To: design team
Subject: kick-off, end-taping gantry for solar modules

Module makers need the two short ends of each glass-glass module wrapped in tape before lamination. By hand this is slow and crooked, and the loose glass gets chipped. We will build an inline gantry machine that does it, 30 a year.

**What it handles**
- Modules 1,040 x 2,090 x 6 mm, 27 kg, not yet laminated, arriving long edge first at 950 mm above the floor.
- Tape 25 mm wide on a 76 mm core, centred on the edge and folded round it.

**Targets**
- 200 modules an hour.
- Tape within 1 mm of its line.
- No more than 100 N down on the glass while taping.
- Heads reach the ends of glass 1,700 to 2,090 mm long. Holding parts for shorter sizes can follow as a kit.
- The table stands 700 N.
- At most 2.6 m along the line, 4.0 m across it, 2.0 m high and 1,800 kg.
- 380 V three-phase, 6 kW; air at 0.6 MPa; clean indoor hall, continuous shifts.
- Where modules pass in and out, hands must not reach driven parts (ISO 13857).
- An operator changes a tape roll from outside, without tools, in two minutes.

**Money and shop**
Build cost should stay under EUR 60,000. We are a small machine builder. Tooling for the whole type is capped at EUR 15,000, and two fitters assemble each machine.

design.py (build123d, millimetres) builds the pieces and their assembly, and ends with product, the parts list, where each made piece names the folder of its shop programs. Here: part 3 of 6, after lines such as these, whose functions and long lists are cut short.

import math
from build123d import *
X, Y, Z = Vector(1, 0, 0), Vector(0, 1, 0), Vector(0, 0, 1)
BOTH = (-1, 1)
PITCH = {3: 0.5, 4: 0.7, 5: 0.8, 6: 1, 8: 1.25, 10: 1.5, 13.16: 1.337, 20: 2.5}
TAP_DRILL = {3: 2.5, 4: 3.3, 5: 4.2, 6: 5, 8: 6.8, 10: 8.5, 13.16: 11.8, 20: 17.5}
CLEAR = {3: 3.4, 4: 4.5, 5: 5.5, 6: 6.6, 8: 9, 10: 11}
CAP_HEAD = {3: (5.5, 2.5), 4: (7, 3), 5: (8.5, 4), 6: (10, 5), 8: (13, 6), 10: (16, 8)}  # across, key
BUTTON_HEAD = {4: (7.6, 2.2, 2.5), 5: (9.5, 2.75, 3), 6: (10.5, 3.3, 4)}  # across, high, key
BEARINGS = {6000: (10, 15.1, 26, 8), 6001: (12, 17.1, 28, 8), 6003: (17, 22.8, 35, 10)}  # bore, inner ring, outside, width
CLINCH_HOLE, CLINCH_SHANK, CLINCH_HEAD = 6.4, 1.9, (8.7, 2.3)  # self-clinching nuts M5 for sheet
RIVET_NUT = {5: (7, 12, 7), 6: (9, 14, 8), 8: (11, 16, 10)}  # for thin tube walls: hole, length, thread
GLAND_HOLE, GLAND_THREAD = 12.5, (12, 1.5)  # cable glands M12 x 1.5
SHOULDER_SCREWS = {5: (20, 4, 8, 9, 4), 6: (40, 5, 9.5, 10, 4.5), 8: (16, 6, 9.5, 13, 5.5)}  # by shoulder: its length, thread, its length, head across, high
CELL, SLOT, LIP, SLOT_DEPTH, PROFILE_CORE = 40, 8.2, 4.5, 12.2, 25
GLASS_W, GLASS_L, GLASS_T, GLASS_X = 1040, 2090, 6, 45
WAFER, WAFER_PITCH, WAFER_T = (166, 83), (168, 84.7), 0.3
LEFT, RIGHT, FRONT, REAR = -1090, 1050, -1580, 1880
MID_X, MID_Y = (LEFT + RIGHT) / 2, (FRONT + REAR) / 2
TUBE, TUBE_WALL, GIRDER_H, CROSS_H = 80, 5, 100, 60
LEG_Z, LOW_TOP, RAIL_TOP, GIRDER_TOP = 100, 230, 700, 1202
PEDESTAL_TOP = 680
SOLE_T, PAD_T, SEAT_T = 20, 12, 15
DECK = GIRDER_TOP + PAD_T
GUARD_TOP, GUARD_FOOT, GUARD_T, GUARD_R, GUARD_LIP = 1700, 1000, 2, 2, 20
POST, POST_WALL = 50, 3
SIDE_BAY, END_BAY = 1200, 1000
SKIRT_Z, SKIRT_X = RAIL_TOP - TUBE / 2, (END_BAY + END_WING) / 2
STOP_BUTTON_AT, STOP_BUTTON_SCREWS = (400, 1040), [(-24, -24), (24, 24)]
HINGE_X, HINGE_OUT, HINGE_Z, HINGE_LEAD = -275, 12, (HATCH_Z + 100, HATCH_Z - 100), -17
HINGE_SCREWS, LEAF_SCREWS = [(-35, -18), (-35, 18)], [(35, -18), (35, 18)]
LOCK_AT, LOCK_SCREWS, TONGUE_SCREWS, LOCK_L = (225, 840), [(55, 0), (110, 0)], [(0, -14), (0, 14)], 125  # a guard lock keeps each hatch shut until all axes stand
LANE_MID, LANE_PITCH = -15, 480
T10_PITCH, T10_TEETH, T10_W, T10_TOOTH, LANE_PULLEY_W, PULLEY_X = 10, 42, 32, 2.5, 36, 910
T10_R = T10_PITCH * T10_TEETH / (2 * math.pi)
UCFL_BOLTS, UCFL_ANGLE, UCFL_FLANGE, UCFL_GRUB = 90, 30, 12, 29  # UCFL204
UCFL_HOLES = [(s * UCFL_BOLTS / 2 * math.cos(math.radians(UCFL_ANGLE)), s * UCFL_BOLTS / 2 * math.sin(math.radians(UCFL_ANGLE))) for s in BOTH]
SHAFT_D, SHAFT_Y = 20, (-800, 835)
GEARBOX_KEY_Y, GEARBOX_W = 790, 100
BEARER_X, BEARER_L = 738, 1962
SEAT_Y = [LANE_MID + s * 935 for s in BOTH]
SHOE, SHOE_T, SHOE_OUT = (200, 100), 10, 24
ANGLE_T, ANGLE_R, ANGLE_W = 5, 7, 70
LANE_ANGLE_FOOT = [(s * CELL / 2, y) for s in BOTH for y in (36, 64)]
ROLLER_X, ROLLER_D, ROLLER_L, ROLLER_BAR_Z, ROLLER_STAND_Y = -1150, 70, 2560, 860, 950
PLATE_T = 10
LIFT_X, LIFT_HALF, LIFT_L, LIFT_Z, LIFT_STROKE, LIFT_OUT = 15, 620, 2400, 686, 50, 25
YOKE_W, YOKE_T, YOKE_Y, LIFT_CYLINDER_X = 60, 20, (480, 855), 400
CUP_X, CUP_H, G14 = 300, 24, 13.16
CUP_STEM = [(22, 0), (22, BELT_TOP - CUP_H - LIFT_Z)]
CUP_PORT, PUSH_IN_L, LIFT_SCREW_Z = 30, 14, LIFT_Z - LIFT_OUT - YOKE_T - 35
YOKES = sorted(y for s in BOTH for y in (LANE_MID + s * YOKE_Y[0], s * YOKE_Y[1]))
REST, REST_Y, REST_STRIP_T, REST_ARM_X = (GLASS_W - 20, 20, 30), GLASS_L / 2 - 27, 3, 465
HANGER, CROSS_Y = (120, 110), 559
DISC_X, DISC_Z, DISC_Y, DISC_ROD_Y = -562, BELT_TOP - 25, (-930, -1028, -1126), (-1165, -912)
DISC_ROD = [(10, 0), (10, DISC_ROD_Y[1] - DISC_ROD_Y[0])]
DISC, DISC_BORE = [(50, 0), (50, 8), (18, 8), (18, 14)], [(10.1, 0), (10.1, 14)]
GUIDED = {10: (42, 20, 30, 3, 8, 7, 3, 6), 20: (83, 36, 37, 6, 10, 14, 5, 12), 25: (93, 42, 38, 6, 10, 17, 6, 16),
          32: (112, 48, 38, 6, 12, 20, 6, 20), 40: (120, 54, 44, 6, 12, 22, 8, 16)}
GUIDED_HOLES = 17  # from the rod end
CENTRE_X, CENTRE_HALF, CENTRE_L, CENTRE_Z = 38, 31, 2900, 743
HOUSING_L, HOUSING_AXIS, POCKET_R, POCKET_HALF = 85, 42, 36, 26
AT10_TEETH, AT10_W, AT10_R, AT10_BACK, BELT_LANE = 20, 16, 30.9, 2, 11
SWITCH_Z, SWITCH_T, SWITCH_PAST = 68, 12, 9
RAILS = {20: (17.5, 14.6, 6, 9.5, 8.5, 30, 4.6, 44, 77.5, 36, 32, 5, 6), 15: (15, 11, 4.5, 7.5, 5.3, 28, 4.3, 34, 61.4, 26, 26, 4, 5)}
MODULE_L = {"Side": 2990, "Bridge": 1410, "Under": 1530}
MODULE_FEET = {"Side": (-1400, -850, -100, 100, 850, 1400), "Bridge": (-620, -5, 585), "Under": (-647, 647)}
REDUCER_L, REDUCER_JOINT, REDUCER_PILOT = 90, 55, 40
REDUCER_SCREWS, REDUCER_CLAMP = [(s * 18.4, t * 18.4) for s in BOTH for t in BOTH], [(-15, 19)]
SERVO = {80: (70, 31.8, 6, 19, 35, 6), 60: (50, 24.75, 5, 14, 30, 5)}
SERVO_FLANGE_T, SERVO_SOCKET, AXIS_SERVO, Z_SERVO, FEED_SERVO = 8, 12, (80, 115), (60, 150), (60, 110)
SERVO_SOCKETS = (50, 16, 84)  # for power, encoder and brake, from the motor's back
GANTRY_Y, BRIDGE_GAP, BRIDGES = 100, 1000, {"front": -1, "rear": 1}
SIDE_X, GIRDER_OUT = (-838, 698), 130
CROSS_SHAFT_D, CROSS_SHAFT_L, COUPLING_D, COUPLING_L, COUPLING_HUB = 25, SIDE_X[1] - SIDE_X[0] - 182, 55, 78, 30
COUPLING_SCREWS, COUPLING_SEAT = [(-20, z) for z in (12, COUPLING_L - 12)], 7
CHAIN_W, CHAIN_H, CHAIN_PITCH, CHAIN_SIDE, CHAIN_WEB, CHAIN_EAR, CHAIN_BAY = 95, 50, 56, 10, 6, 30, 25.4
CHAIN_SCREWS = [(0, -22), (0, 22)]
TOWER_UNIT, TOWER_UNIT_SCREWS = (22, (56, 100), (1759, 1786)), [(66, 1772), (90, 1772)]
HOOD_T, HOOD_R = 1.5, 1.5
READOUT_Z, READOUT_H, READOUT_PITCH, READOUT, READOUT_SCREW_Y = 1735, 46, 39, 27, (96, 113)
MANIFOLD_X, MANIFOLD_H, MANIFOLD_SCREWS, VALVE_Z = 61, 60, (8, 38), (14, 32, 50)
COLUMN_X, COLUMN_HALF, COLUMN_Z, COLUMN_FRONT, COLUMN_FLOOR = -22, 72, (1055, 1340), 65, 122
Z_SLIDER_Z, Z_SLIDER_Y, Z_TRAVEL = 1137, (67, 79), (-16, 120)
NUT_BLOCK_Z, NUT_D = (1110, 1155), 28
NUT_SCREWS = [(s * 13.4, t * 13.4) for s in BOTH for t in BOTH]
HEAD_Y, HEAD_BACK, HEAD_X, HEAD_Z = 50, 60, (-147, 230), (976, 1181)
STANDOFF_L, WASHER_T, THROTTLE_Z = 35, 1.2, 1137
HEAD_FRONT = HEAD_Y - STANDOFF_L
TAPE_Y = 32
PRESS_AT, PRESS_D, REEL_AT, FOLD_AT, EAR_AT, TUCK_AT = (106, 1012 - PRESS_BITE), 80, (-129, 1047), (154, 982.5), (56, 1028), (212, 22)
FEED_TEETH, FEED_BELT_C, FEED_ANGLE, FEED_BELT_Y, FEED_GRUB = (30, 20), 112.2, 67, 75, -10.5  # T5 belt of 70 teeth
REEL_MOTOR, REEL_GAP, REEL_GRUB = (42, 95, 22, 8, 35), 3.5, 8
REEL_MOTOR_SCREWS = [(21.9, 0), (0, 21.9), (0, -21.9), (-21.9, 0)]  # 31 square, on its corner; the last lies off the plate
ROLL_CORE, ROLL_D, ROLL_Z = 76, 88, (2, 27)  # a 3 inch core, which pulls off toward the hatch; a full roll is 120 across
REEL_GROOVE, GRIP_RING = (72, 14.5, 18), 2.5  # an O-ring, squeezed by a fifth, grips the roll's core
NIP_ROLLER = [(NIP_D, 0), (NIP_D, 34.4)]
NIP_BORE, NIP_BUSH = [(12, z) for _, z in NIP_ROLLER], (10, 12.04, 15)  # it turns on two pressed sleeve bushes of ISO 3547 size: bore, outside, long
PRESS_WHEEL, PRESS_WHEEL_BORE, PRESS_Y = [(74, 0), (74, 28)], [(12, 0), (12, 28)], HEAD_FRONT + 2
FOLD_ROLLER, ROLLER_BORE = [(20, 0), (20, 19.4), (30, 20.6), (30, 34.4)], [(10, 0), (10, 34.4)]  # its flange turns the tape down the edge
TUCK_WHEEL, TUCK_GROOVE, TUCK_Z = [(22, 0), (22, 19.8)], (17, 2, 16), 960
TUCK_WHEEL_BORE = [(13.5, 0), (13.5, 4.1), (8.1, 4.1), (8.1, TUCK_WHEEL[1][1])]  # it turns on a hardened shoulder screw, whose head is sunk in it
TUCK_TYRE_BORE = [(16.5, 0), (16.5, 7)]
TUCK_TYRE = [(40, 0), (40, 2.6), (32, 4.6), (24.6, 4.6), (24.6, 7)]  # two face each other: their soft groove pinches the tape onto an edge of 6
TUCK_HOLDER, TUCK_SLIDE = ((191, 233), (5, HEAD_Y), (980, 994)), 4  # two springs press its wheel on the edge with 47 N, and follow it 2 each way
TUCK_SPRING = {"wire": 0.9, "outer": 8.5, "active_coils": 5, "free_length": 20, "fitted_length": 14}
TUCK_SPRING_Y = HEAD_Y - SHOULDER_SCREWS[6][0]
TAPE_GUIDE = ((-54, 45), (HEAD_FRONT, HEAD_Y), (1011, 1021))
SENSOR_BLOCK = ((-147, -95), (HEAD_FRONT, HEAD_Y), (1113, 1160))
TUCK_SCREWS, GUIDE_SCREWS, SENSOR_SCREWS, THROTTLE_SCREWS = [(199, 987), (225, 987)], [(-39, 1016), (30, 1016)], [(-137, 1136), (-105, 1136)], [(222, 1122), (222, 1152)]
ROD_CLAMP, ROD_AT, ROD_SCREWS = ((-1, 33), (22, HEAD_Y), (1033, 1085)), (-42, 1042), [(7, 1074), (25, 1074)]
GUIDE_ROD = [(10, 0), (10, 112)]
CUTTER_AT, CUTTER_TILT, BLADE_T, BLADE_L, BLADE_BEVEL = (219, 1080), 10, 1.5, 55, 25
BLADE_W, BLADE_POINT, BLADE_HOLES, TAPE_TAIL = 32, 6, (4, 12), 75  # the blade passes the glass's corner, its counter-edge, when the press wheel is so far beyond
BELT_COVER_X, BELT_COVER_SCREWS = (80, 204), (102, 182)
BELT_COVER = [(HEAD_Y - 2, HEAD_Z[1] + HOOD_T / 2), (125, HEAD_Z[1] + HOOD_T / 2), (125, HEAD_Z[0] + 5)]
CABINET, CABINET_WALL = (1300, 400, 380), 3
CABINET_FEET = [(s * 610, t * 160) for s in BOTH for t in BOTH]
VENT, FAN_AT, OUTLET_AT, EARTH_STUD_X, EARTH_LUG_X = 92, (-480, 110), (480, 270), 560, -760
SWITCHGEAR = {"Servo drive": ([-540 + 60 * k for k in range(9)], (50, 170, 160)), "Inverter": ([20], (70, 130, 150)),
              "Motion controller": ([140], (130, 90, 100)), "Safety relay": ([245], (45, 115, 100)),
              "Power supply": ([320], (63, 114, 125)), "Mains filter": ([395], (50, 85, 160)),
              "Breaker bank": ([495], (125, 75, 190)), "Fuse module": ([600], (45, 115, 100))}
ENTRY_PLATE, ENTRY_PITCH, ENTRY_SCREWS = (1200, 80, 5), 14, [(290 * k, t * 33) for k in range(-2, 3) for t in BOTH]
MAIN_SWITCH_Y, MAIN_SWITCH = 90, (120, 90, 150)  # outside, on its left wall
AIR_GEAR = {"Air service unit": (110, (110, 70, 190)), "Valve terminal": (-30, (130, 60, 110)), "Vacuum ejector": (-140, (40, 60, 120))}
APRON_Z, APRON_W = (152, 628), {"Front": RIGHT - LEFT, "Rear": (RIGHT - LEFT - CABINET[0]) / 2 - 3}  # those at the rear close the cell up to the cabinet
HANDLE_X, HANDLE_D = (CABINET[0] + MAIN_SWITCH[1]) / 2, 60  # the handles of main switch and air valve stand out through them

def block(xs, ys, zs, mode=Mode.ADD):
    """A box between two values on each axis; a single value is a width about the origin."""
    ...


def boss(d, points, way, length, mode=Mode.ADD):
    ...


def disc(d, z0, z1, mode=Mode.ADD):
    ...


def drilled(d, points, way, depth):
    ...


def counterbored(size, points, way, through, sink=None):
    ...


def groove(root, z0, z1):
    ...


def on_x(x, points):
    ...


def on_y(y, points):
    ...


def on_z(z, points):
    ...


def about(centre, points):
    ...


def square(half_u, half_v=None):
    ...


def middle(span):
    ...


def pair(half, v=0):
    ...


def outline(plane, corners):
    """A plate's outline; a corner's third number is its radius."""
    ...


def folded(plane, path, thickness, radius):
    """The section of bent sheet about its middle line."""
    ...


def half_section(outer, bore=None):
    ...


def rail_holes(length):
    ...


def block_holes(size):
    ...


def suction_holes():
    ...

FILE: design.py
def make_fold_roller():
    with BuildPart() as roller:
        revolve(half_section(FOLD_ROLLER, ROLLER_BORE), Axis.Z)
    return roller.part


def make_nip_roller():
    with BuildPart() as roller:
        revolve(half_section(NIP_ROLLER, NIP_BORE), Axis.Z)
    return roller.part


def make_tuck_tyre():
    with BuildPart() as tyre:
        revolve(half_section(TUCK_TYRE, TUCK_TYRE_BORE), Axis.Z)
    return tyre.part


def make_tuck_wheel():
    with BuildPart() as wheel:
        revolve(half_section(TUCK_WHEEL, TUCK_WHEEL_BORE), Axis.Z)
        groove(*TUCK_GROOVE)
    return wheel.part


def make_tuck_holder():
    (x0, x1), (y0, y1), (z0, z1) = TUCK_HOLDER
    with BuildPart() as holder:
        block((x0, x1), (y0, y1), z1 - z0)
        drilled(SHOULDER_SCREWS[8][1], on_z((z0 - z1) / 2, [TUCK_AT]), Z, z1 - z0)
        for d, floor in ((6.1, y1), (9, TUCK_SPRING_Y + TUCK_SPRING["fitted_length"]), (10.5, TUCK_SPRING_Y + TUCK_SLIDE)):  # shoulder, spring, head
            drilled(d, [(x, y0, 0) for x, _ in TUCK_SCREWS], Y, floor - y0)
    return holder.part


def make_tuck_spring():
    return make_ring(TUCK_SPRING["outer"] - 2 * TUCK_SPRING["wire"], TUCK_SPRING["outer"], 0, TUCK_SPRING["fitted_length"])


def head_block(spans, screws):
    """A block that two screws hold on the head plate, centred on x = 0."""
    (x0, x1), (y0, y1), zs = spans
    block(x1 - x0, (y0, y1), zs)
    drilled(CLEAR[5], on_y(y0, about((-(x0 + x1) / 2, 0), screws)), Y, y1 - y0)


def make_tape_guide():
    with BuildPart() as guide:
        head_block(TAPE_GUIDE, GUIDE_SCREWS)
        fillet(guide.edges().filter_by(Axis.Y).group_by(Axis.Z)[0], 4)
    return guide.part


def make_sensor_block():
    z0, z1 = SENSOR_BLOCK[2]
    with BuildPart() as holder:
        head_block(SENSOR_BLOCK, SENSOR_SCREWS)
        drilled(6, [(0, TAPE_Y, z0)], Z, 15)
        drilled(TAP_DRILL[6], [(0, TAPE_Y, z0)], Z, z1 - z0)
    return holder.part


def make_rod_holder():
    with BuildPart() as holder:
        head_block(ROD_CLAMP, ROD_SCREWS)
        drilled(GUIDE_ROD[0][0] + 0.1, [(-CELL, TAPE_Y, ROD_AT[1])], X, 2 * CELL)
        drilled(4, [(0, TAPE_Y, ROD_AT[1])], -Y, CELL)
    return holder.part


def make_guide_rod():
    with BuildPart() as rod:
        revolve(half_section(GUIDE_ROD), Axis.Z)
    return rod.part


def make_blade():
    with BuildPart() as blade:
        w, heel = BLADE_W / 2, BLADE_T / math.tan(math.radians(BLADE_BEVEL))
        extrude(outline(Plane.XY, [(0, -w), (BLADE_L - BLADE_POINT, -w), (BLADE_L, 0), (BLADE_L - BLADE_POINT, w), (0, w)]), BLADE_T, dir=Z)
        for s in BOTH:  # the point pierces the tape at its fold
            out = Vector(w, s * BLADE_POINT, 0)
            extrude(outline(Plane((BLADE_L, 0, 0), out, out.cross(Z)), [(0, 0), (0, BLADE_T), (-heel, BLADE_T)]), BLADE_W, both=True, mode=Mode.SUBTRACT)
        drilled(CLEAR[3], [(GUIDED[10][4] / 2, s * y, 0) for s in BOTH for y in BLADE_HOLES], Z, BLADE_T)
    return blade.part


def make_belt_cover():
    x0, x1 = BELT_COVER_X
    with BuildPart() as cover:
        extrude(folded(Plane.YZ, BELT_COVER, HOOD_T, HOOD_R), (x1 - x0) / 2, both=True)
        drilled(CLEAR[4], [(x - (x0 + x1) / 2, HEAD_Y + PLATE_T / 2, HEAD_Z[1]) for x in BELT_COVER_SCREWS], Z, HOOD_T)
    return cover.part


# Bought parts

def hexagon(across, z0, z1, mode=Mode.ADD):
    with BuildSketch(Plane.XY.offset(z0)) as flats:
        RegularPolygon(across / 2, 6, major_radius=False)
    extrude(flats.sketch, z1 - z0, mode=mode)


def keyed_bore(d, key, z0, z1):
    disc(d, z0, z1, Mode.SUBTRACT)
    block((0, d / 2 + key / 2 - 0.2), key, (z0, z1), Mode.SUBTRACT)


def clamp_slit(screws, zs):
    """A hub's slit toward -x, which M6 screws draw shut."""
    block((-30, 0), 2, zs, Mode.SUBTRACT)
    counterbored(6, on_y(30, screws), -Y, 30, 30 - COUPLING_SEAT)
    drilled(6, on_y(0, screws), -Y, 30)


def make_cap_screw(size, length):
    head, key = CAP_HEAD[size]
    with BuildPart() as screw:
        disc(size, -length, 0)
        disc(head, 0, size)
        hexagon(key, 0.45 * size, size, Mode.SUBTRACT)
    return screw.part


def make_button_screw(size, length):
    head, high, key = BUTTON_HEAD[size]
    with BuildPart() as screw:
        disc(size, -length, 0)
        Cone(head / 2, 0.7 * key, high, align=(Align.CENTER, Align.CENTER, Align.MIN))
        hexagon(key, 0.3 * high, high, Mode.SUBTRACT)
    return screw.part


def make_set_screw(size, length):
    with BuildPart() as screw:
        disc(size, -length, 0)
        hexagon(size / 2, -size / 2, 0, Mode.SUBTRACT)
    return screw.part


def make_shoulder_screw(d):  # a stripper bolt; its thread is shorter than that of ISO 7379, and ends inside a plate of 10
    length, size, thread, head, high = SHOULDER_SCREWS[d]
    with BuildPart() as screw:
        disc(size, -thread, 0)
        disc(d, 0, length)
        disc(head, length, length + high)
        hexagon(d / 2, length + 2, length + high, Mode.SUBTRACT)
    return screw.part


def make_nut(size, across, high):
    with BuildPart() as nut:
        hexagon(across, 0, high)
        disc(size, 0, high, Mode.SUBTRACT)
    return nut.part


def make_clinch_nut():
    with BuildPart() as nut:
        disc(CLINCH_HEAD[0], 0, CLINCH_HEAD[1])
        disc(CLINCH_HOLE + 0.04, -CLINCH_SHANK, 0)  # its knurl
        disc(5, -CLINCH_SHANK, CLINCH_HEAD[1], Mode.SUBTRACT)
    return nut.part


def make_rivet_nut(size):
    across, length, thread = RIVET_NUT[size]
    with BuildPart() as nut:
        disc(across, -length, 0)
        disc(size, -length, 0, Mode.SUBTRACT)
        disc(size + 0.6, thread - length, 0, Mode.SUBTRACT)
    return nut.part


def make_press_tyre():
    with BuildPart() as tyre:
        add(make_ring(PRESS_WHEEL[0][0], PRESS_D, 0, PRESS_WHEEL[1][1]))
        suction_holes()
    return tyre.part


def make_reel_servo():
    """The mounting face lies on z = 0 and the shaft points up."""
    flange, length, pilot, shaft, _ = REEL_MOTOR
    with BuildPart() as stator:
        Box(flange, flange, length, rotation=(0, 0, 45), align=(Align.CENTER, Align.CENTER, Align.MAX))
        chamfer(stator.edges().filter_by(Axis.Z), 4)
        disc(pilot, 0, 2)
        drilled(3, on_z(0, REEL_MOTOR_SCREWS), -Z, 6)
        disc(shaft + 0.1, 30 - length, 2, Mode.SUBTRACT)
        disc(23, 40 - length, -10, Mode.SUBTRACT)
    return stator.part


def make_reel_servo_rotor():
    _, length, _, shaft, out = REEL_MOTOR
    with BuildPart() as rotor:
        disc(shaft, 31 - length, out)
        disc(22, 41 - length, -11)
        block((-shaft, 0.5 - shaft / 2), shaft, (out - 20, out), Mode.SUBTRACT)
    return rotor.part


def make_grip_ring():
    with BuildPart() as ring:
        Torus((REEL_GROOVE[0] + ROLL_CORE) / 4, GRIP_RING / 2)
    return ring.part


def make_ring(inside, outside, z0, z1):
    with BuildPart() as ring:
        disc(outside, z0, z1)
        if inside:
            disc(inside, z0, z1, Mode.SUBTRACT)
    return ring.part


def make_inner_ring(number):
    bore, ring, _, wide = BEARINGS[number]
    return make_ring(bore, ring, 0, wide)


def make_outer_ring(number):
    _, ring, outside, wide = BEARINGS[number]
    return make_ring(ring + 0.1, outside, 0, wide)


def make_slot_nut():
    half = [(3.9, 1.2), (3.9, 0), (6.75, 0), (6.75, -4), (4.35, -6.4)]
    with BuildPart() as nut:
        extrude(outline(Plane.YZ.offset(-8), half + [(-u, v) for u, v in half[::-1]]), 22, dir=X)
        disc(8, -7, 2, Mode.SUBTRACT)
    return nut.part


def make_key(width, length):
    with BuildPart() as key:
        with BuildSketch(Plane.YZ):
            SlotOverall(length, width, rotation=90)
        extrude(amount=width)
    return key.part


def make_levelling_foot():
    with BuildPart() as foot:
        Cone(50, 30, 20, align=(Align.CENTER, Align.CENTER, Align.MIN))
        hexagon(24, 20, 32)
        disc(20, 32, 132)
    return foot.part


def make_end_cap():
    with BuildPart() as cap:
        block(2 * CELL, 2 * CELL, (0, 4))
        fillet(cap.edges().filter_by(Axis.Z), 3)
        block(PROFILE_CORE, 2 * CELL - 32, (-10, 0))  # a plug in the profile's core
    return cap.part


def make_flange_bearing_housing():
    with BuildPart() as housing:
        half = [(24, -19.5), (UCFL_BOLTS / 2 + 11.5, -7, 7), (UCFL_BOLTS / 2 + 11.5, 7, 7), (24, 19.5)]
        extrude(outline(Plane.XY, half + [(-c[0], -c[1], *c[2:]) for c in half]), UCFL_FLANGE, dir=Z)
        Cone(30, 27.5, 25.5, align=(Align.CENTER, Align.CENTER, Align.MIN))
        disc(28.3, 0, 26, Mode.SUBTRACT)
        disc(44, 22.5, 26, Mode.SUBTRACT)
        drilled(12, on_z(0, pair(UCFL_BOLTS / 2)), Z, UCFL_FLANGE)
    return housing.part


def make_flange_bearing_ring():
    with BuildPart() as ring:
        disc(28.2, 2.3, 33.3)
        disc(SHAFT_D, 0, 34, Mode.SUBTRACT)
        drilled(6, [(0, 0, UCFL_GRUB)], Y, 15)
    return ring.part


def make_lane_belt():
    def spot(s, depth):  # s along the pitch line from the top of the idler, depth under the land
        half = 2 * PULLEY_X + T10_PITCH * T10_TEETH / 2
        side, s, r = 1 if s % (2 * half) < half else -1, s % half, T10_R - 1 - depth
        if s <= 2 * PULLEY_X:
            return side * (s - PULLEY_X), side * r
        turn = (s - 2 * PULLEY_X) / T10_R
        return side * (PULLEY_X + (r + 0.05) * math.sin(turn)), side * (r + 0.05) * math.cos(turn)

    tooth = [(-2.65, 0), (-1.74, T10_TOOTH), (1.74, T10_TOOTH), (2.65, 0)]
    inside = Wire.make_polygon([spot(k * T10_PITCH + u, h) for k in range(4 * PULLEY_X // T10_PITCH + T10_TEETH) for u, h in tooth])
    with BuildSketch() as back:
        SlotCenterToCenter(2 * PULLEY_X, 2 * (T10_R + 1))
    with BuildPart() as belt:
        extrude(Plane.XZ.offset(T10_W / 2) * Face(back.wire(), [inside]), T10_W, dir=Y)
    return belt.part


def make_gearmotor_case():
    with BuildPart() as case:
        block(112, (10, GEARBOX_W), (-70, 56))
        fillet(case.edges().filter_by(Axis.Y), 12)
        boss(108, [(0, 0, 0)], Y, 10)
        block((-85, 0), (15, GEARBOX_W - 5), (-80, 30))
        boss(120, [(-40, 70, -100)], -Z, 215)
        boss(80, [(-40, 70, -70)], -Z, 30)
        block((-128, -90), (30, 110), (-290, -210))  # terminal box
        drilled(35.1, [(0, 0, 0)], Y, GEARBOX_W)
        drilled(60.2, [(0, 59.9, 0)], Y, 20.2)
        drilled(CLEAR[10], on_y(0, UCFL_HOLES), Y, GEARBOX_W)
    return case.part


def make_gearmotor_output():
    with BuildPart() as sleeve:
        disc(35, 5, GEARBOX_W)
        disc(60, 60, 80)  # worm wheel
        keyed_bore(SHAFT_D, 6, 0, GEARBOX_W)
    return sleeve.part

def make_roller_axle():
    with BuildPart() as axle:
        disc(20, -ROLLER_L / 2, ROLLER_L / 2)
        for s in BOTH:
            drilled(8, [(0, 0, s * ROLLER_L / 2)], Z * -s, 16)
    return axle.part


def make_roller_shell():
    half = ROLLER_L / 2 - 10
    with BuildPart() as shell:
        disc(ROLLER_D, -half, half)
        disc(20.1, -half, half, Mode.SUBTRACT)
        disc(ROLLER_D - 14, 20 - half, half - 20, Mode.SUBTRACT)
    return shell.part


def guide_rods(bore):
    wide, rod = GUIDED[bore][0], GUIDED[bore][7]
    return [(x, 0, 3) for x in (-0.35 * wide, 0, 0.35 * wide)], rod


def make_cylinder_body(bore, stroke):
    wide, thick, base, _, _, half, size, _ = GUIDED[bore]
    rods, rod = guide_rods(bore)
    with BuildPart() as body:
        block(wide, thick, (0, base + stroke))
        chamfer(body.edges().filter_by(Axis.Z), 1.5)
        for s in BOTH:  # grooves for the position switches
            block((s * (wide / 2 - 2.5), s * wide / 2), 4, (0, base + stroke), Mode.SUBTRACT)
        drilled(rod + 0.1, rods, Z, base + stroke)
        drilled(CLEAR[size], on_y(-thick / 2, pair(half, base + stroke - GUIDED_HOLES)), Y, thick)
    return body.part


def make_cylinder_plate(bore, stroke):
    wide, thick, base, gap, plate, *_ = GUIDED[bore]
    rods, rod = guide_rods(bore)
    under = base + stroke + gap
    with BuildPart() as slide:
        block(wide - 2, thick - 4, (under, under + plate))
        boss(rod, rods, Z, under - 3)
        thread_holes(cylinder_threads(bore, stroke))
    return slide.part


def female(size, points, way, depth, pitch=None):
    return [{"male": False, "d": size, "pitch": pitch or PITCH[size], "from": list(p), "to": list(Vector(p) + way * depth)} for p in points]


def male(size, z0, z1, pitch=None):
    return [{"male": True, "d": size, "pitch": pitch or PITCH[size], "from": [0, 0, z0], "to": [0, 0, z1]}]


def gland_thread(point):
    return female(GLAND_THREAD[0], [point], -Y, 7, GLAND_THREAD[1])


def thread_holes(threads):
    for thread in threads:
        run = Vector(thread["to"]) - Vector(thread["from"])
        drilled(thread["d"], [tuple(thread["from"])], run, run.length)


def cylinder_threads(bore, stroke):
    wide, _, base, gap, plate, half, size, _ = GUIDED[bore]
    top = base + stroke + gap + plate
    if bore == 10:
        return female(3, on_x(1 - wide / 2, pair(BLADE_HOLES[0], top - plate / 2)), X, 8)
    return female(size, on_z(top, pair(half)), -Z, plate) + female(6, [(0, 0, top)], -Z, plate + 2)


def make_cup_fitting():
    with BuildPart() as fitting:
        disc(G14, -9.5, 0)
        hexagon(17, 0, 6)
        disc(11, 6, 13.5)
        disc(6, -10, 14, Mode.SUBTRACT)
    return fitting.part


def make_push_in_fitting():
    with BuildPart() as fitting:
        disc(5, -4.5, 0)
        hexagon(9, 0, PUSH_IN_L - 3)
        disc(8, PUSH_IN_L - 3, PUSH_IN_L)
        disc(2.5, -5, PUSH_IN_L, Mode.SUBTRACT)
    return fitting.part


def make_suction_cup():
    with BuildPart() as cup:
        revolve(outline(Plane.XZ, [(5.5, 6), (9, 6), (9, 12), (22, 16.5), (30, CUP_H - 1), (30, CUP_H), (28, CUP_H), (20, 19), (5.5, 19)]), Axis.Z)
        with Locations((0, 0, 19)), PolarLocations(14, 6):  # the vacuum draws the glass onto these cleats
            Box(8, 5, CUP_H - 19.5, align=(Align.CENTER, Align.CENTER, Align.MIN))
    return cup.part


def make_rest_strip():
    with BuildPart() as strip:
        block(*REST[:2], (0, REST_STRIP_T))
    return strip.part


def rail_section(size, play=0):
    high, waist = RAILS[size][:2]
    w, n = size / 2 + play, waist / 2 + play
    half = [(w, 0), (w, 0.45 * high + play), (n, 0.58 * high + play), (n, 0.68 * high - play), (w, 0.8 * high - play), (w, high + play)]
    return outline(Plane.YZ, half + [(-u, v) for u, v in half[::-1]])


def make_rail(size, length):
    high, _, hole, head, sink = RAILS[size][:5]
    with BuildPart() as rail:
        extrude(rail_section(size), length / 2, both=True)
        with Locations(*((x, 0, high) for x in rail_holes(length))):
            CounterBoreHole(hole / 2, head / 2, sink, high)
    return rail.part


def make_rail_block(size):
    top, gap, wide, length, _, _, thread, deep = RAILS[size][5:]
    with BuildPart() as carriage:
        block(0.65 * length, wide, (gap, top))
        block(length, wide - 1.2, (gap, top - 1.2))  # end caps with their wipers
        extrude(rail_section(size, 0.05), length, both=True, mode=Mode.SUBTRACT)
        drilled(thread, on_z(top, block_holes(size)), -Z, deep)
    return carriage.part


def make_buffer(d, length, stud, stud_length):
    with BuildPart() as buffer:
        disc(d, 0, length)
        disc(stud, -stud_length, 0)
    return buffer.part


def make_limit_switch():
    with BuildPart() as switch:
        block((-7, 24), 18, (0, SWITCH_T))
        disc(CLEAR[4], 0, SWITCH_T, Mode.SUBTRACT)
    return switch.part


def make_arrival_switch():
    with BuildPart() as switch:
        block((-10, 34), 22, (0, ANGLE_T))
        block((12, 34), 22, (0, 24))
        disc(CLEAR[8], 0, ANGLE_T, Mode.SUBTRACT)
    return switch.part


def toothed_rim(teeth, radius, face, groove):
    """A flanged toothed rim about z = 0; groove: deep, wide at the floor, wide at the mouth."""
    deep, floor, mouth = groove
    with BuildSketch() as rim:
        Circle(radius)
        with PolarLocations(radius, teeth):
            Polygon((-deep, -floor / 2), (0.1, -mouth / 2), (0.1, mouth / 2), (-deep, floor / 2), align=None, mode=Mode.SUBTRACT)
    extrude(rim.sketch, face / 2, both=True)
    for z in (-face / 2 - 1.5, face / 2):
        disc(2 * radius + 5, z, z + 1.5)


def make_axis_pulley():
    with BuildPart() as pulley:
        toothed_rim(AT10_TEETH, AT10_R, AT10_W + 2, (2.6, 5.2, 7.4))
        disc(34, 0, POCKET_HALF - BELT_LANE - 0.6)
        keyed_bore(20, 6, -20, 20)
    return pulley.part


def make_axis_idler():
    with BuildPart() as pulley:
        toothed_rim(AT10_TEETH, AT10_R, AT10_W + 2, (2.6, 5.2, 7.4))
        disc(26.1, -20, 20, Mode.SUBTRACT)
    return pulley.part


def make_axis_belt(kind):
    with BuildPart() as belt:
        with BuildSketch(Plane.XZ):
            SlotCenterToCenter(MODULE_L[kind] + 2 * HOUSING_AXIS, 2 * (AT10_R + AT10_BACK))
            SlotCenterToCenter(MODULE_L[kind] + 2 * HOUSING_AXIS, 2 * AT10_R, mode=Mode.SUBTRACT)
        extrude(amount=AT10_W / 2, both=True)
    return belt.part


def t5_radius(teeth):
    return 5 * teeth / (2 * math.pi) - 0.42


def make_feed_pulley(teeth, bore):
    with BuildPart() as pulley:
        toothed_rim(teeth, t5_radius(teeth), 11, (1.3, 1.9, 3))
        disc(bore + 12, -14, 0)
        disc(bore, -14, 7, Mode.SUBTRACT)
        if bore == SERVO[60][3]:
            keyed_bore(bore, SERVO[60][5], -14, 7)
        drilled(4, [(0, 0, FEED_GRUB)], -X, 20)
    return pulley.part


def make_feed_belt():
    big, small = map(t5_radius, FEED_TEETH)
    lean = math.asin((big - small) / FEED_BELT_C)
    with BuildPart() as belt:
        with BuildSketch():
            for back, mode in ((1, Mode.ADD), (0, Mode.SUBTRACT)):
                (x0, y0), (x1, y1) = ((x + (r + back) * math.sin(lean), (r + back) * math.cos(lean)) for x, r in ((0, big), (FEED_BELT_C, small)))
                with BuildLine():
                    Line((x0, y0), (x1, y1))
                    ThreePointArc((x1, y1), (FEED_BELT_C + small + back, 0), (x1, -y1))
                    Line((x1, -y1), (x0, -y0))
                    ThreePointArc((x0, -y0), (-big - back, 0), (x0, y0))
                make_face(mode=mode)
        extrude(amount=5, both=True)
    return belt.part


def make_servo_stator(flange, length, sockets=2):
    """The mounting face lies on z = 0 and the shaft points down."""
    pilot, half, size, shaft, _, _ = SERVO[flange]
    w = flange / 2
    with BuildPart() as stator:
        block(flange, flange, (0, length))
        fillet(stator.edges().filter_by(Axis.Z), 3)
        for u, v in square(1):  # room for the screws and their key
            block((u * (half - size - 0.5), u * w), (v * (half - size - 0.5), v * w), (SERVO_FLANGE_T, length), Mode.SUBTRACT)
        chamfer(stator.faces().sort_by(Axis.Z)[-1].edges(), 2)
        for z in (length - back for back in SERVO_SOCKETS[:sockets]):
            block((-w - SERVO_SOCKET, -w), 20, (z - 10, z + 10))
        disc(pilot, -3, 0)
        drilled(CLEAR[size], on_z(0, square(half)), Z, SERVO_FLANGE_T)
        disc(shaft + 0.1, -3, length - 6, Mode.SUBTRACT)
        disc(0.55 * flange + 1, 15, length - 34, Mode.SUBTRACT)
    return stator.part


def make_servo_rotor(flange, length):
    _, _, _, shaft, out, key = SERVO[flange]
    with BuildPart() as rotor:
        disc(shaft, -out, length - 7)
        disc(0.55 * flange, 16, length - 35)
        block((0, shaft / 2 + key / 2 - 0.5), key, (2 - out, -12))
    return rotor.part


def make_reducer_case():
    with BuildPart() as case:
        disc(78, 0, REDUCER_JOINT)
        disc(REDUCER_PILOT, -1.8, 0)
        disc(30.1, -2, REDUCER_JOINT, Mode.SUBTRACT)
        disc(56.2, 29.9, 46.1, Mode.SUBTRACT)
        disc(50.2, 11.9, 26.1, Mode.SUBTRACT)
        drilled(12, on_y(0, REDUCER_CLAMP), Y, 40)  # for the key of the clamping ring
        drilled(5, on_z(0, REDUCER_SCREWS), Z, 10)
    return case.part


def make_reducer_adapter():
    with BuildPart() as adapter:
        block(80, 80, (REDUCER_L - 14, REDUCER_L))
        fillet(adapter.edges().filter_by(Axis.Z), 5)
        disc(82, REDUCER_JOINT, REDUCER_L - 14)
        disc(30.1, REDUCER_JOINT, REDUCER_L, Mode.SUBTRACT)
        disc(42.2, 65.9, 78.1, Mode.SUBTRACT)
        disc(SERVO[80][0], REDUCER_L - 3.5, REDUCER_L, Mode.SUBTRACT)
        drilled(6, on_z(REDUCER_L, square(SERVO[80][1])), -Z, 14)
    return adapter.part


def make_reducer_carrier():
    with BuildPart() as carrier:
        disc(30, 0, 30)
        disc(56, 30, 46)
        disc(12.1, 33, 46, Mode.SUBTRACT)
        disc(50, 12, 26)  # clamping ring: the stub is gripped, and the key is its safeguard
        keyed_bore(16, 5, 0, 29)
        clamp_slit(REDUCER_CLAMP, (0, 29))
    return carrier.part


def make_reducer_sun():
    with BuildPart() as sun:
        disc(12, 34, 47)
        disc(30, 47, REDUCER_L - 4)
        disc(42, 66, 78)  # clamping ring
        keyed_bore(SERVO[80][3], SERVO[80][5], REDUCER_L - SERVO[80][4] - 2, REDUCER_L)
    return sun.part


def make_shaft_coupling():
    with BuildPart() as coupling:
        disc(COUPLING_D, 0, COUPLING_L)
        groove(COUPLING_D - 2, COUPLING_HUB, COUPLING_L - COUPLING_HUB)
        keyed_bore(16, 5, 0, COUPLING_HUB)
        disc(CROSS_SHAFT_D, COUPLING_L - COUPLING_HUB, COUPLING_L, Mode.SUBTRACT)
        for s, (x, z) in zip(BOTH, COUPLING_SCREWS):
            clamp_slit([(x, z)], (z - 12, z + 12))
            block((-30, 0), 60, (z - s * 12, z - s * 13.5), Mode.SUBTRACT)
    return coupling.part


def make_ball_screw():  # its fixed end up; the shoulder lies on z = 0
    length = COLUMN_Z[1] - COLUMN_Z[0]
    with BuildPart() as screw:
        disc(16, -length, 0)
        disc(12, 0, 36)
        disc(10, -length - 11, 51)
    return screw.part


def make_ball_nut():
    with BuildPart() as nut:
        disc(48, 0, 10)
        block(48, 40, (0, 10), Mode.INTERSECT)
        disc(NUT_D, -47, 0)
        disc(16.1, -47, 10, Mode.SUBTRACT)
        drilled(CLEAR[5], on_z(0, NUT_SCREWS), Z, 10)
    return nut.part


def make_screw_coupling():
    with BuildPart() as coupling:
        disc(30, 0, 40)
        disc(10, 0, 18, Mode.SUBTRACT)
        keyed_bore(SERVO[60][3], SERVO[60][5], 18, 40)
        drilled(5, [(0, 0, 8)], -X, 15)
    return coupling.part


def chain_plates(pivot, end, outer):
    """Half the thickness of a link's side plates. The outer halves carry the eyes, the inner ones the pins."""
    r, t, way = CHAIN_H / 2 - 0.5, CHAIN_SIDE / 2, math.copysign(1, end - pivot)
    with BuildSketch() as plate:
        with Locations((pivot, 0)):
            Circle(r)
        with Locations(((pivot + end) / 2, 0)):
            Rectangle(abs(end - pivot), 2 * r)
        if abs(end - pivot) < CHAIN_PITCH - 10:
            with Locations((pivot + way * CHAIN_PITCH, 0)):
                Circle(r + 1, mode=Mode.SUBTRACT)
    for s in BOTH:
        extrude(Plane.XZ.offset(s * (t - CHAIN_W / 2)) * plate.sketch, t, dir=Y * (s if outer else -s))
        boss(14.2 if outer else 14, [(pivot, s * (CHAIN_W / 2 - t), 0)], Y * s, t if outer else t - 1.5, Mode.SUBTRACT if outer else Mode.ADD)


def make_chain_link(dividers=()):
    with BuildPart() as link:
        chain_plates(0, CHAIN_PITCH - 12, True)
        chain_plates(CHAIN_PITCH, 12, False)
        with Locations(*((CHAIN_PITCH / 2, 0, s * (CHAIN_H / 2 - 3)) for s in BOTH)):  # cross bars
            Box(22, CHAIN_W - 2 * CHAIN_SIDE, 5)
        for s in dividers:
            with Locations((CHAIN_PITCH / 2, s * CHAIN_BAY / 2, 0)):
                Box(12, 2, CHAIN_H - 6)
    return link.part


def make_chain_foot():
    with BuildPart() as foot:
        chain_plates(-CHAIN_EAR, 20, False)
        block((-10, 20), CHAIN_W - CHAIN_SIDE, (-CHAIN_H / 2, 5 - CHAIN_H / 2))
        drilled(CLEAR[5], on_z(0, CHAIN_SCREWS), -Z, CHAIN_H)
    return foot.part


def make_chain_end():
    with BuildPart() as end:
        chain_plates(-CHAIN_EAR, 20, True)
        block((-12, 20), CHAIN_W, (CHAIN_H / 2 - 2, CHAIN_H / 2 + CHAIN_WEB))
        drilled(6, on_z(0, CHAIN_SCREWS), Z, CHAIN_H)
    return end.part


def make_pressure_switch():
    with BuildPart() as switch:
        block(31, (-6, 0), 31)
        fillet(switch.edges().filter_by(Axis.Y), 2)
        block(READOUT + 0.4, (0, 25), READOUT + 0.4)
        boss(5, [(x, -6, -9) for x in (-9, 0, 9)], -Y, 1)
    return switch.part


def make_pressure_display():
    with BuildPart() as display:
        block(25, (-6.6, -6), (-3, 12))
    return display.part


def make_valve_manifold():
    with BuildPart() as manifold:
        block(20, 46, (0, MANIFOLD_H))
        drilled(CLEAR[5], [(0, y - middle(MANIFOLD_SCREWS), 0) for y in MANIFOLD_SCREWS], Z, MANIFOLD_H)
    return manifold.part


def make_solenoid_valve():
    with BuildPart() as valve:
        block((-58, -10), 26, 16)
        block((-88, -58), 20, 14)
        boss(10, [(x, -21, 0) for x in (-24, -42)], Y, 42)
    return valve.part


def make_throttle_block():
    with BuildPart() as throttle:
        block((-8, 37), (HEAD_FRONT, HEAD_Y), 54)
        drilled(4, [(0, HEAD_Y, z - THROTTLE_Z) for _, z in THROTTLE_SCREWS], -Y, 12)
    return throttle.part


def make_tower_unit():
    with BuildPart() as unit:
        block(*TOWER_UNIT)
        chamfer(unit.edges().filter_by(Axis.X), 2)
        drilled(CLEAR[4], on_x(-TOWER_UNIT[0] / 2, TOWER_UNIT_SCREWS), X, TOWER_UNIT[0])
    return unit.part


def make_module_glass():
    with BuildPart() as glass:
        block(GLASS_W, GLASS_L, (0, GLASS_T - WAFER_T))
    return glass.part


def make_module_cells():
    with BuildPart() as cells:
        with BuildSketch(Plane.XY.offset(GLASS_T)), GridLocations(1, 12 * WAFER_PITCH[1] + 10, 1, 2), GridLocations(*WAFER_PITCH, 6, 12):
            Rectangle(*WAFER)
        extrude(amount=-WAFER_T)
    return cells.part


def gear_screws(size):
    return [(0, s * (size[2] / 2 + 7)) for s in BOTH]


def cabinet_threads():
    wide, deep, high = CABINET
    return ([t for xs, size in SWITCHGEAR.values() for x in xs for t in female(4, on_y(CABINET_WALL - deep / 2, about((x, high / 2), gear_screws(size))), -Y, CABINET_WALL)]
            + [t for y, size in AIR_GEAR.values() for t in female(4, on_x(wide / 2, about((y, high / 2), gear_screws(size))), -X, CABINET_WALL)]
            + female(4, on_x(-wide / 2, about((MAIN_SWITCH_Y, high / 2), gear_screws(MAIN_SWITCH))), X, CABINET_WALL) + female(4, on_z(high, ENTRY_SCREWS), -Z, CABINET_WALL))


def make_cabinet():
    wide, deep, high = CABINET
    with BuildPart() as cabinet:
        block(wide, deep, (0, high))
        block(wide - 2 * CABINET_WALL, (CABINET_WALL - deep / 2, deep), (CABINET_WALL, high - CABINET_WALL), Mode.SUBTRACT)
        block(wide - 140, 50, (high - CABINET_WALL, high), Mode.SUBTRACT)  # the cable entry plate closes this
        drilled(CLEAR[8], on_z(0, CABINET_FEET), Z, CABINET_WALL)
        boss(6, [(EARTH_STUD_X, 0, CABINET_WALL)], Z, 15)  # earth stud
        thread_holes(cabinet_threads())
    return cabinet.part


def make_cable_entry_plate():
    with BuildPart() as plate:
        block(*ENTRY_PLATE[:2], (0, ENTRY_PLATE[2]))
        drilled(CLEAR[4], on_z(0, ENTRY_SCREWS), Z, ENTRY_PLATE[2])
        for d in sorted(set(ENTRY_HOLES.values())):
            drilled(d + 0.2, on_z(0, [p for p in ENTRY_HOLES if ENTRY_HOLES[p] == d]), Z, ENTRY_PLATE[2])
    return plate.part


def make_cabinet_door():
    wide, deep, high = CABINET
    with BuildPart() as door:
        block(wide, (deep / 2, deep / 2 + 2), (0, high))
        boss(28, on_y(deep / 2, pair(wide / 4, high - 40)), Y, 10)  # quarter-turn locks
        boss(6, [(EARTH_STUD_X, deep / 2, FAN_AT[1])], -Y, 15)  # earth stud
        with Locations(*on_y(deep / 2, [FAN_AT, OUTLET_AT])):
            Box(VENT, 10, VENT, mode=Mode.SUBTRACT)
    return door.part


def make_vent(deep):
    with BuildPart() as vent:
        block(VENT + 24, (0, 6), VENT + 24)
        block(VENT, (-deep, 0), VENT)
        drilled(VENT - 8, [(0, 0, 0)], -Y, deep)
        with Locations(*((0, 3, 11 * k) for k in range(-3, 4))):
            Box(VENT - 4, 6, 6, mode=Mode.SUBTRACT)
    return vent.part


def make_earth_lug():
    with BuildPart() as lug:
        disc(12, 0, 1.5)
        block(6, (-25, 0), (0, 1.5))
        block(6, (-25, -14), (0, 6))
        disc(6.4, 0, 2, Mode.SUBTRACT)
    return lug.part


def make_switchgear(size):
    """A unit that hangs on the wall y = 0 by two tabs."""
    wide, deep, high = size
    with BuildPart() as unit:
        block(wide, (0, deep), high)
        chamfer(unit.faces().sort_by(Axis.Y)[-1].edges(), 3)
        block(wide - 10, (0, 3), high + 28)
        drilled(CLEAR[4], on_y(0, gear_screws(size)), Y, 3)
    return unit.part


def isolator_handle(y, size):
    """A lockable handle in the apron at y = 0, on a stem from the side of its unit."""
    with BuildPart() as handle:
        boss(24, [(0, 0, 0)], -Y, (CABINET[1] - size[0]) / 2 - y)
        boss(HANDLE_D, [(0, -4, 0)], Y, 12)
        block(56, (8, 30), 14)
        fillet(handle.edges().filter_by(Axis.Z).group_by(Axis.Y)[-1], 5)
    return handle.part


def make_main_switch_handle():
    return isolator_handle(MAIN_SWITCH_Y, MAIN_SWITCH)


def make_air_valve_handle():
    return isolator_handle(*AIR_GEAR["Air service unit"])


def make_stop_station():
    with BuildPart() as box:
        block(68, (-52, 0), 68)
        fillet(box.edges().filter_by(Axis.Y), 4)
        counterbored(5, on_y(-52, STOP_BUTTON_SCREWS), Y, 52, 43)
        thread_holes(gland_thread((0, 0, 0)))
    return box.part


def make_cable_gland():
    with BuildPart() as gland:
        disc(GLAND_THREAD[0], -8, 20)
        hexagon(15, 0, 4)
        hexagon(15, 8, 16)
        disc(6.1, -8, 20, Mode.SUBTRACT)
    return gland.part


def make_hinge():
    """The fixed leaf; the pin lies on z, and the lug stops the hatch at 90 degrees."""
    with BuildPart() as hinge:
        block((-45, 0), (0, HINGE_OUT), 60)
        block((-20, 0), (-20, 0), 60)
        disc(18, -30, 30)
        disc(18.6, -15, 15, Mode.SUBTRACT)
        disc(8, -15, 15)
        drilled(CLEAR[5], on_y(0, HINGE_SCREWS), Y, HINGE_OUT)
        thread_holes(gland_thread((HINGE_LEAD, HINGE_OUT, 0)))
    return hinge.part


def make_hinge_leaf():
    with BuildPart() as leaf:
        block((10, 45), (0, HINGE_OUT - GUARD_T), 60)
        block((0, 10), (0, 8), 29.6)
        disc(18, -14.8, 14.8)
        disc(8.1, -15, 15, Mode.SUBTRACT)
        drilled(CLEAR[5], on_y(0, LEAF_SCREWS), Y, HINGE_OUT)
    return leaf.part


def make_guard_lock():
    with BuildPart() as lock:
        block((-20, LOCK_L), (8, 40), 40)
        block((30, LOCK_L), (0, 8), 40)
        block(24, (8, 36), 5, Mode.SUBTRACT)
        drilled(CLEAR[5], on_y(0, LOCK_SCREWS), Y, 40)
    return lock.part


def make_lock_tongue():
    with BuildPart() as tongue:
        block(16, (0, 3), 42)
        block(16, (0, 34), 3)
        block(8, (20, 28), 4, Mode.SUBTRACT)
        drilled(CLEAR[5], on_y(0, TONGUE_SCREWS), Y, 3)
    return tongue.part


def make_hatch_knob():
    with BuildPart() as knob:
        disc(5, -6, 0)
        disc(14, 0, 16)
        disc(32, 16, 28)
        fillet(knob.faces().sort_by(Axis.Z)[-1].edges(), 5)
    return knob.part


def make_stop_button():
    with BuildPart() as button:
        boss(24, [(0, -52, 0)], -Y, 20)
        boss(40, [(0, -72, 0)], -Y, 14)
        fillet(button.edges().sort_by(Axis.Y)[0], 5)
    return button.part


# Assembly: each copy's place, body, joins and step are noted as it is fitted

PLACES, BODIES, JOINS, SLOT_NUTS = {}, {"frame": []}, [], {}
JOINTS, STOPS, LOOPS, COUPLES, SPRINGS, DRIVES, TOOLS = [], [], [], [], [], [], []
CABLES, CYLINDER_ENDS, SAFETY_ENDS, ENTRY_HOLES, CHAINS = [], [], [], {}, {}


def along(point, way, x=None):
    return Plane(point, x_dir=x, z_dir=way).location


def spun(point, angle):
    return Pos(*point) * Rot(0, 0, angle)


def numbers(vector):
    return [round(v, 4) + 0 for v in vector]


def join(kind, copy, *others):
    JOINS.extend([copy, other, kind] for other in others)


def drive(joint, by, rated, peak, speed, **more):
    DRIVES.append({"joint": joint, "by": by, "rated": rated, "peak": peak, "speed": speed, **more})


def couple(follows, leads, between, **how):
    COUPLES.append({"follows": follows, "drive": leads, "between": between, **how})


class Bench:
    """Fits pieces to one body in a frame of its own; a mirrored bench reverses y."""

    def __init__(self, body, place=Location(), mirrored=False, steps=None):
        self.body, self.place, self.mirrored, self.steps = body, place, mirrored, [] if steps is None else steps

    def point(self, point):
        x, y, z = point
        return (self.place * Pos(x, -y if self.mirrored else y, z)).position

    def way(self, way):
        return self.point(way) - self.point((0, 0, 0))

    def moved(self, place=Location(), body=None):
        return Bench(body or self.body, self.spot(place, "y"), self.mirrored, self.steps)

    def aside(self, place=Location(), body=None):
        return Bench(body or self.body, self.spot(place, "y"), self.mirrored)

    def spot(self, place, even):
        """even: the piece's axis along which it is symmetric, so that a turned copy is its mirror image."""
        plane = Plane(place)
        x, z = (self.way(v) * (-1 if self.mirrored and even == axis else 1) for v, axis in ((plane.x_dir, "x"), (plane.z_dir, "z")))
        return along(self.point(plane.origin), z, x)

    def lay(self, piece, place, body=None, even="y"):
        PLACES.setdefault(piece, []).append(self.spot(place, even))
        BODIES.setdefault(body or self.body, []).append(copy := f"{piece}-{len(PLACES[piece])}")
        return copy

    def step(self, copies, come=Z, far=200, in_place=None):
        """come: the way they come from, or a list of moves from their place outward."""
        if in_place:
            way_in = {"in_place": in_place}
        elif isinstance(come, list):
            way_in = {"path": [numbers(self.way(move)) for move in come]}
        else:
            way_in = {"from": numbers(self.way(come)), "travel": far}
        self.steps.append({"put": copies, **way_in})
        return copies

    def put(self, piece, place=Location(), come=Z, far=200, body=None, even="y", in_place=None):
        return self.step([self.lay(piece, place, body, even)], come, far, in_place)[0]

    def unit(self, parts, place, come=Z, far=200, even="y"):
        """The parts of one bought unit: {piece: its body}."""
        return self.step([self.lay(piece, place, body, even) for piece, body in parts.items()], come, far)

    def fit(self, name, other, come=Z, far=1200):
        self.steps.append({"group": name, "steps": other.steps})
        self.step(["@" + name], come, far)

    def screws(self, size, length, points, way, kind="Cap", body=None, far=10):
        """The heads seat at the points and face that way."""
        return self.step([self.lay(f"{kind} screw M{size}x{length}", along(p, way), body) for p in points], way, length + far)

    def profile(self, piece, place, run, length, come=Z):
        """A slotted profile; its nuts slide in from the end before it is fitted."""
        bench = self.aside()
        copy = bench.put(piece, place)
        SLOT_NUTS[copy] = bench.step([], run, length + 30), self.way(run)
        self.fit(f"{copy} with its nuts", bench, come)
        return copy

    def bolts(self, profile, grip, points, way, turn=1, far=10):
        """M8 screws through a piece of that thickness into slot nuts; the points lie on the profile's face."""
        nuts, run = SLOT_NUTS[profile]
        nuts += [Bench(self.body).lay("Slot nut", along(self.point(Vector(p) - way * LIP), self.way(way), run * turn)) for p in points]
        self.screws(8, {2: 12, 3: 14, 5: 16, 10: 20, 15: 25, 20: 30}[grip], [Vector(p) + way * grip for p in points], way, far=far)

    def dowels(self, d, host, points, way, proud=10):
        """Presses dowels into the host's face that looks that way."""
        length = {5: 16, 6: 20}[d]
        pins = self.step([self.lay(f"Dowel pin {d}x{length}", along(Vector(p) + way * (proud - length), way)) for p in points], way, 25)
        join("press", host, *pins)
        return pins

    def clinch(self, sheet, points, way):
        """Presses self-clinching nuts into the sheet's face that looks that way."""
        join("press", sheet, *self.step([self.lay("Clinch nut", along(p, way)) for p in points], way, 20))

    def rivet_nuts(self, size, tubes, points, way):
        """Sets a rivet nut at each point, in the nearest copy of those pieces."""
        nuts = self.step([self.lay(f"Rivet nut M{size}", along(p, way)) for p in points], way, 25)
        for nut, point in zip(nuts, points):
            _, tube = min(((place.position - self.point(point)).cross(Z).length, f"{piece}-{k}") for piece in tubes for k, place in enumerate(PLACES[piece], 1))
            join("crimp", nut, tube)

    def bearing(self, number, point, way, turning, come=None):
        return self.unit({f"Bearing {number} outer ring": None, f"Bearing {number} inner ring": turning}, along(point, way), come or way, 70)

    def joint(self, name, kind, moves, point, way, span=None, on=None, **more):
        JOINTS.append({"name": name, "type": kind, "on": on or self.body, "moves": moves, "at": numbers(self.point(point)), "axis": numbers(self.way(way)),
                       **({"range": list(span)} if span else {}), **more})

    def turns(self, body, point, way, **more):
        self.joint(body, "hinge", body, point, way, **more)

    def cylinder(self, name, bore, stroke, holes, way, face, body, out=0):
        """A guided air cylinder, screwed on from the side that face names; holes: midway between its screws."""
        _, thick, base, _, _, half, size, _ = GUIDED[bore]
        across = face.cross(way)
        place = along(Vector(holes) - way * (base + stroke - GUIDED_HOLES), way, across)
        parts = self.step([self.lay(f"{name} cylinder", place), self.lay(f"{name} cylinder rod", place * Pos(0, 0, out), body)], face, 60)
        self.screws(size, {10: 30, 20: 45, 25: 55, 32: 60, 40: 65}[bore], [Vector(holes) + across * (s * half) + face * (thick / 2) for s in BOTH], face)
        CYLINDER_ENDS.append((body, self.moved(place)))
        return parts

    def air_axis(self, name, bore, stroke, holes, way, face, body, out=0):
        force = round(0.6 * math.pi * bore ** 2 / 4)
        drive(body, self.cylinder(name, bore, stroke, holes, way, face, body, out), force, force, 100)
        self.joint(body, "slide", body, holes, way, (-out, stroke - out))
        return self.moved(body=body)


# place, length, middle bay, its panels: middle, left, right
END_WALL = RIGHT - LEFT, END_BAY, ["End panel", "Left end wing", "Right end wing"]
SIDE_WALL = REAR - FRONT, SIDE_BAY, ["Side panel", "Left side wing", "Right side wing"]
WALLS = {"front": (spun((MID_X, FRONT, 0), 0), *END_WALL), "right": (spun((RIGHT, MID_Y, 0), 90), *SIDE_WALL),
         "rear": (spun((MID_X, REAR, 0), 180), *END_WALL), "left": (spun((LEFT, MID_Y, 0), -90), *SIDE_WALL)}
CABINET_AT = Vector(MID_X, REAR - CABINET[1] / 2, LOW_TOP)


def weld_base(shop):
    b = shop.aside()
    xs, ys = (LEFT + TUBE / 2, RIGHT - TUBE / 2), (FRONT + TUBE / 2, REAR - TUBE / 2)
    low, high = LOW_TOP - TUBE / 2, GIRDER_TOP - GIRDER_H / 2

    def weld(piece, place, *others, come=Z):
        join("weld", copy := b.put(piece, place, come), *others)
        return copy

    legs, low_rails, rails = {}, {}, []
    for s, x in zip(BOTH, xs):
        side = b.aside()
        legs[x, MID_Y] = side.put("Middle leg", spun((x, MID_Y, LEG_Z), 90 + 90 * s))
        rails.append(side.put("Top rail", spun((x, MID_Y, SKIRT_Z), 90 + 90 * s)))
        join("weld", rails[-1], legs[x, MID_Y])
        for t, y in zip(BOTH, ys):
            legs[x, y] = side.put("Corner leg", spun((x, y, LEG_Z), 135 + t * (90 - 45 * s)), Y * t)
            low_rails[x, y] = side.put("Low rail", spun((x, (y + MID_Y) / 2, low), 90 + 90 * s), X * s)
            join("weld", legs[x, y], rails[-1])
            join("weld", low_rails[x, y], legs[x, y], legs[x, MID_Y])
        b.fit(("left", "right")[s > 0] + " side frame", side, X * s, 300)
    for y in (ys[0], MID_Y, ys[1]):
        weld("Low cross tube", Pos(MID_X, y, low), *(legs[x, y] for x in xs), come=Z)
    weld("Low cross tube", Pos(MID_X, CABINET_AT.Y + CABINET_FEET[0][1], low), *(low_rails[x, ys[1]] for x in xs))
    for t, y in zip(BOTH, SEAT_Y):
        sill = weld("Low cross tube", Pos(MID_X, y, low), *(low_rails[x, ys[t > 0]] for x in xs))
        tube = weld("Cross tube", Pos(MID_X, LANE_MID + t * CROSS_Y, RAIL_TOP - TUBE - CROSS_H / 2), *rails, come=-Z)
        weld("Centre seat", spun((CENTRE_X, y, CENTRE_Z - SEAT_T), 90 - 90 * t), weld("Centre stub", Pos(CENTRE_X, y, LOW_TOP), sill))
        for s in BOTH:
            weld("Bearer seat", spun((s * (BEARER_X + SHOE_OUT), y, PEDESTAL_TOP), 90 - 90 * s), weld("Pedestal", Pos(s * BEARER_X, y, LOW_TOP), sill))
            weld("Lift hanger", spun((LIFT_X + s * LIFT_CYLINDER_X, LANE_MID + t * (CROSS_Y - TUBE / 2), LIFT_SCREW_Z), 90 + 90 * t), tube, come=Y * -t)
    portals = []
    for t, y in zip(BOTH, ys):
        weld("End rail", spun((MID_X, y, SKIRT_Z), 90 + 90 * t), *(legs[x, y] for x in xs), come=Y * t)
        portals.append(weld("Portal beam", Pos(MID_X, y, high), *(legs[x, y] for x in xs)))
    stands = {}
    for s, x in zip(BOTH, SIDE_X):
        girder = weld("Girder", Pos(x + s * GIRDER_OUT, MID_Y, high), *portals)
        for y in MODULE_FEET["Side"]:
            weld("Module pad", spun((x, GANTRY_Y + y, GIRDER_TOP), 90 - 90 * s), girder)
        for y in (MID_Y - SIDE_BAY / 2, MID_Y + SIDE_BAY / 2):
            wall, arm = ((LEFT, "Left post arm"), (RIGHT, "Right post arm"))[s > 0]
            stands[wall, y] = weld(arm, spun((wall, y, GIRDER_TOP), 90 + 90 * s), girder)
    for y, portal in zip(ys, portals):
        for x in (*xs, MID_X - END_BAY / 2, MID_X + END_BAY / 2):
            stands[x, y] = weld("Post plate", Pos(x, y, GIRDER_TOP), legs.get((x, y), portal))
    for wall, length, bay, _ in WALLS.values():
        for piece, x in (("Corner post", (POST - length) / 2), ("Guard post", -bay / 2), ("Guard post", bay / 2)):
            place = wall * Pos(x, POST / 2, DECK)
            weld(piece, place, stands[min(stands, key=lambda p: (Vector(*p, DECK) - place.position).length)])
    for (x, y), leg in legs.items():
        weld("Sole plate", Pos(x, y, LEG_Z - SOLE_T), leg, come=-Z)
    for k, (x, y) in enumerate(legs):
        foot = b.aside()
        foot.put("Levelling foot", Pos(x, y, 0))
        foot.put("Foot lock nut", Pos(x, y, LEG_Z - SOLE_T - 18))
        b.fit(f"foot {k + 1}", foot, -Z, 80)
    shop.fit("base", b)


def fit_cabinet(shop):
    wide, deep, high = CABINET
    b = shop.moved(Pos(CABINET_AT))
    earth = (EARTH_LUG_X, CABINET_FEET[-1][1], 0)
    b.rivet_nuts(6, ["Low cross tube"], [earth], Z)
    b.put("Earth lug", Pos(*earth))
    b.screws(6, 16, [Vector(earth) + Z * 1.5], Z, "Button")
    b.rivet_nuts(8, ["Low cross tube"], on_z(0, CABINET_FEET), Z)
    b.put("Cabinet", come=Y, far=deep + 50)
    b.screws(8, 20, on_z(CABINET_WALL, CABINET_FEET), Z)
    b.put("Cable entry plate", Pos(0, 0, high))
    b.screws(4, 10, on_z(high + ENTRY_PLATE[2], ENTRY_SCREWS), Z, "Button")
    hung = [(name, size, Pos(x, CABINET_WALL - deep / 2, high / 2)) for name, (xs, size) in SWITCHGEAR.items() for x in xs]
    hung += [(name, size, spun((wide / 2, y, high / 2), -90)) for name, (y, size) in AIR_GEAR.items()]
    hung.append(("Main switch", MAIN_SWITCH, spun((-wide / 2, MAIN_SWITCH_Y, high / 2), 90)))
    handles = {unit: [b.lay(handle, Pos(s * HANDLE_X, deep / 2, middle(APRON_Z) - LOW_TOP))]
               for s, unit, handle in ((-1, "Main switch", "Main switch handle"), (1, "Air service unit", "Air valve handle"))}
    for name, size, place in hung:
        wall = b.moved(place)
        wall.step([wall.lay(name, Location()), *handles.get(name, [])], Y)
        wall.screws(4, 6, on_y(3, gear_screws(size)), Y, "Button")
    door = b.put("Cabinet door", come=Y)
    for vent, (x, z) in (("Filter fan", FAN_AT), ("Outlet filter", OUTLET_AT)):
        join("press", b.put(vent, Pos(x, deep / 2 + 2, z), Y), door)  # they clip in


def fit_lift(shop):
    lift, cylinders = shop.moved(body="lift"), []
    for t in BOTH:
        for s in BOTH:
            cylinders.append(shop.cylinder("Lift", 40, LIFT_STROKE, (LIFT_X + s * LIFT_CYLINDER_X, LANE_MID + t * YOKE_Y[0], LIFT_SCREW_Z), Z, Y * -t, "lift", LIFT_OUT))
    shop.joint("lift", "slide", "lift", (LIFT_X - LIFT_CYLINDER_X, LANE_MID - YOKE_Y[0], LIFT_SCREW_Z), Z, (-LIFT_OUT, LIFT_STROKE - LIFT_OUT),
               after={f"{name} Z": Z_TRAVEL[1] for name in BRIDGES})  # an interlock in the controller, for which any Z over 25 will do
    drive("lift", cylinders[0], 3000, 3000, 100)
    b = lift.aside()
    bars = [b.profile("Lift bar", Pos(LIFT_X + s * LIFT_HALF, 0, LIFT_Z + CELL / 2), Y, LIFT_L) for s in BOTH]
    for y in YOKES:
        b.put("Lift yoke", Pos(LIFT_X, y, LIFT_Z - YOKE_T / 2), -Z)
        for s, bar in zip(BOTH, bars):
            b.bolts(bar, YOKE_T, [(LIFT_X + s * LIFT_HALF, y + t * 15, LIFT_Z) for t in BOTH], -Z)
            x = GLASS_X + s * CUP_X
            b.put("Cup stem", Pos(x, y, LIFT_Z))
            b.screws(8, 35, [(x, y, LIFT_Z - YOKE_T)], -Z)
            b.unit({"Cup fitting": None, "Suction cup": None}, Pos(x, y, LIFT_Z + CUP_STEM[1][1]))
            b.put("Push-in fitting", along((x + CUP_STEM[0][0] / 2, y, LIFT_Z + CUP_STEM[1][1] - CUP_PORT), X), X, 20)  # both with thread sealant
    for y in (DISC_ROD_Y[0] - ANGLE_T, DISC_ROD_Y[1]):
        b.put("Disc post", Pos(LIFT_X - LIFT_HALF, y, LIFT_Z + CELL))
        b.bolts(bars[0], ANGLE_T, [(LIFT_X - LIFT_HALF, y + v, LIFT_Z + CELL) for _, v in LANE_ANGLE_FOOT[:2]], Z)
    discs = b.aside()
    discs.put("Disc rod", along((DISC_X, DISC_ROD_Y[0], DISC_Z), Y))
    for y in DISC_Y:
        discs.put("Support disc", along((DISC_X, y, DISC_Z), Y, -Z), -Y, 280)
        discs.screws(4, 16, [(DISC_X, y + DISC[1][1] / 2, DISC_Z - DISC_ROD[0][0] / 2 - 16)], -Z, "Set")
    b.fit("disc rod", discs)
    for s, y in zip(BOTH, DISC_ROD_Y):
        b.screws(5, 16, [(DISC_X, y + s * ANGLE_T, DISC_Z)], Y * s)
    lift.fit("lift frame", b, [Z * 30, Y * -15, Z * 1200])
    lift.screws(8, 30, [(LIFT_X + x + s * GUIDED[40][5], LANE_MID + y, LIFT_Z) for x, y in square(LIFT_CYLINDER_X, YOKE_Y[0]) for s in BOTH], Z)
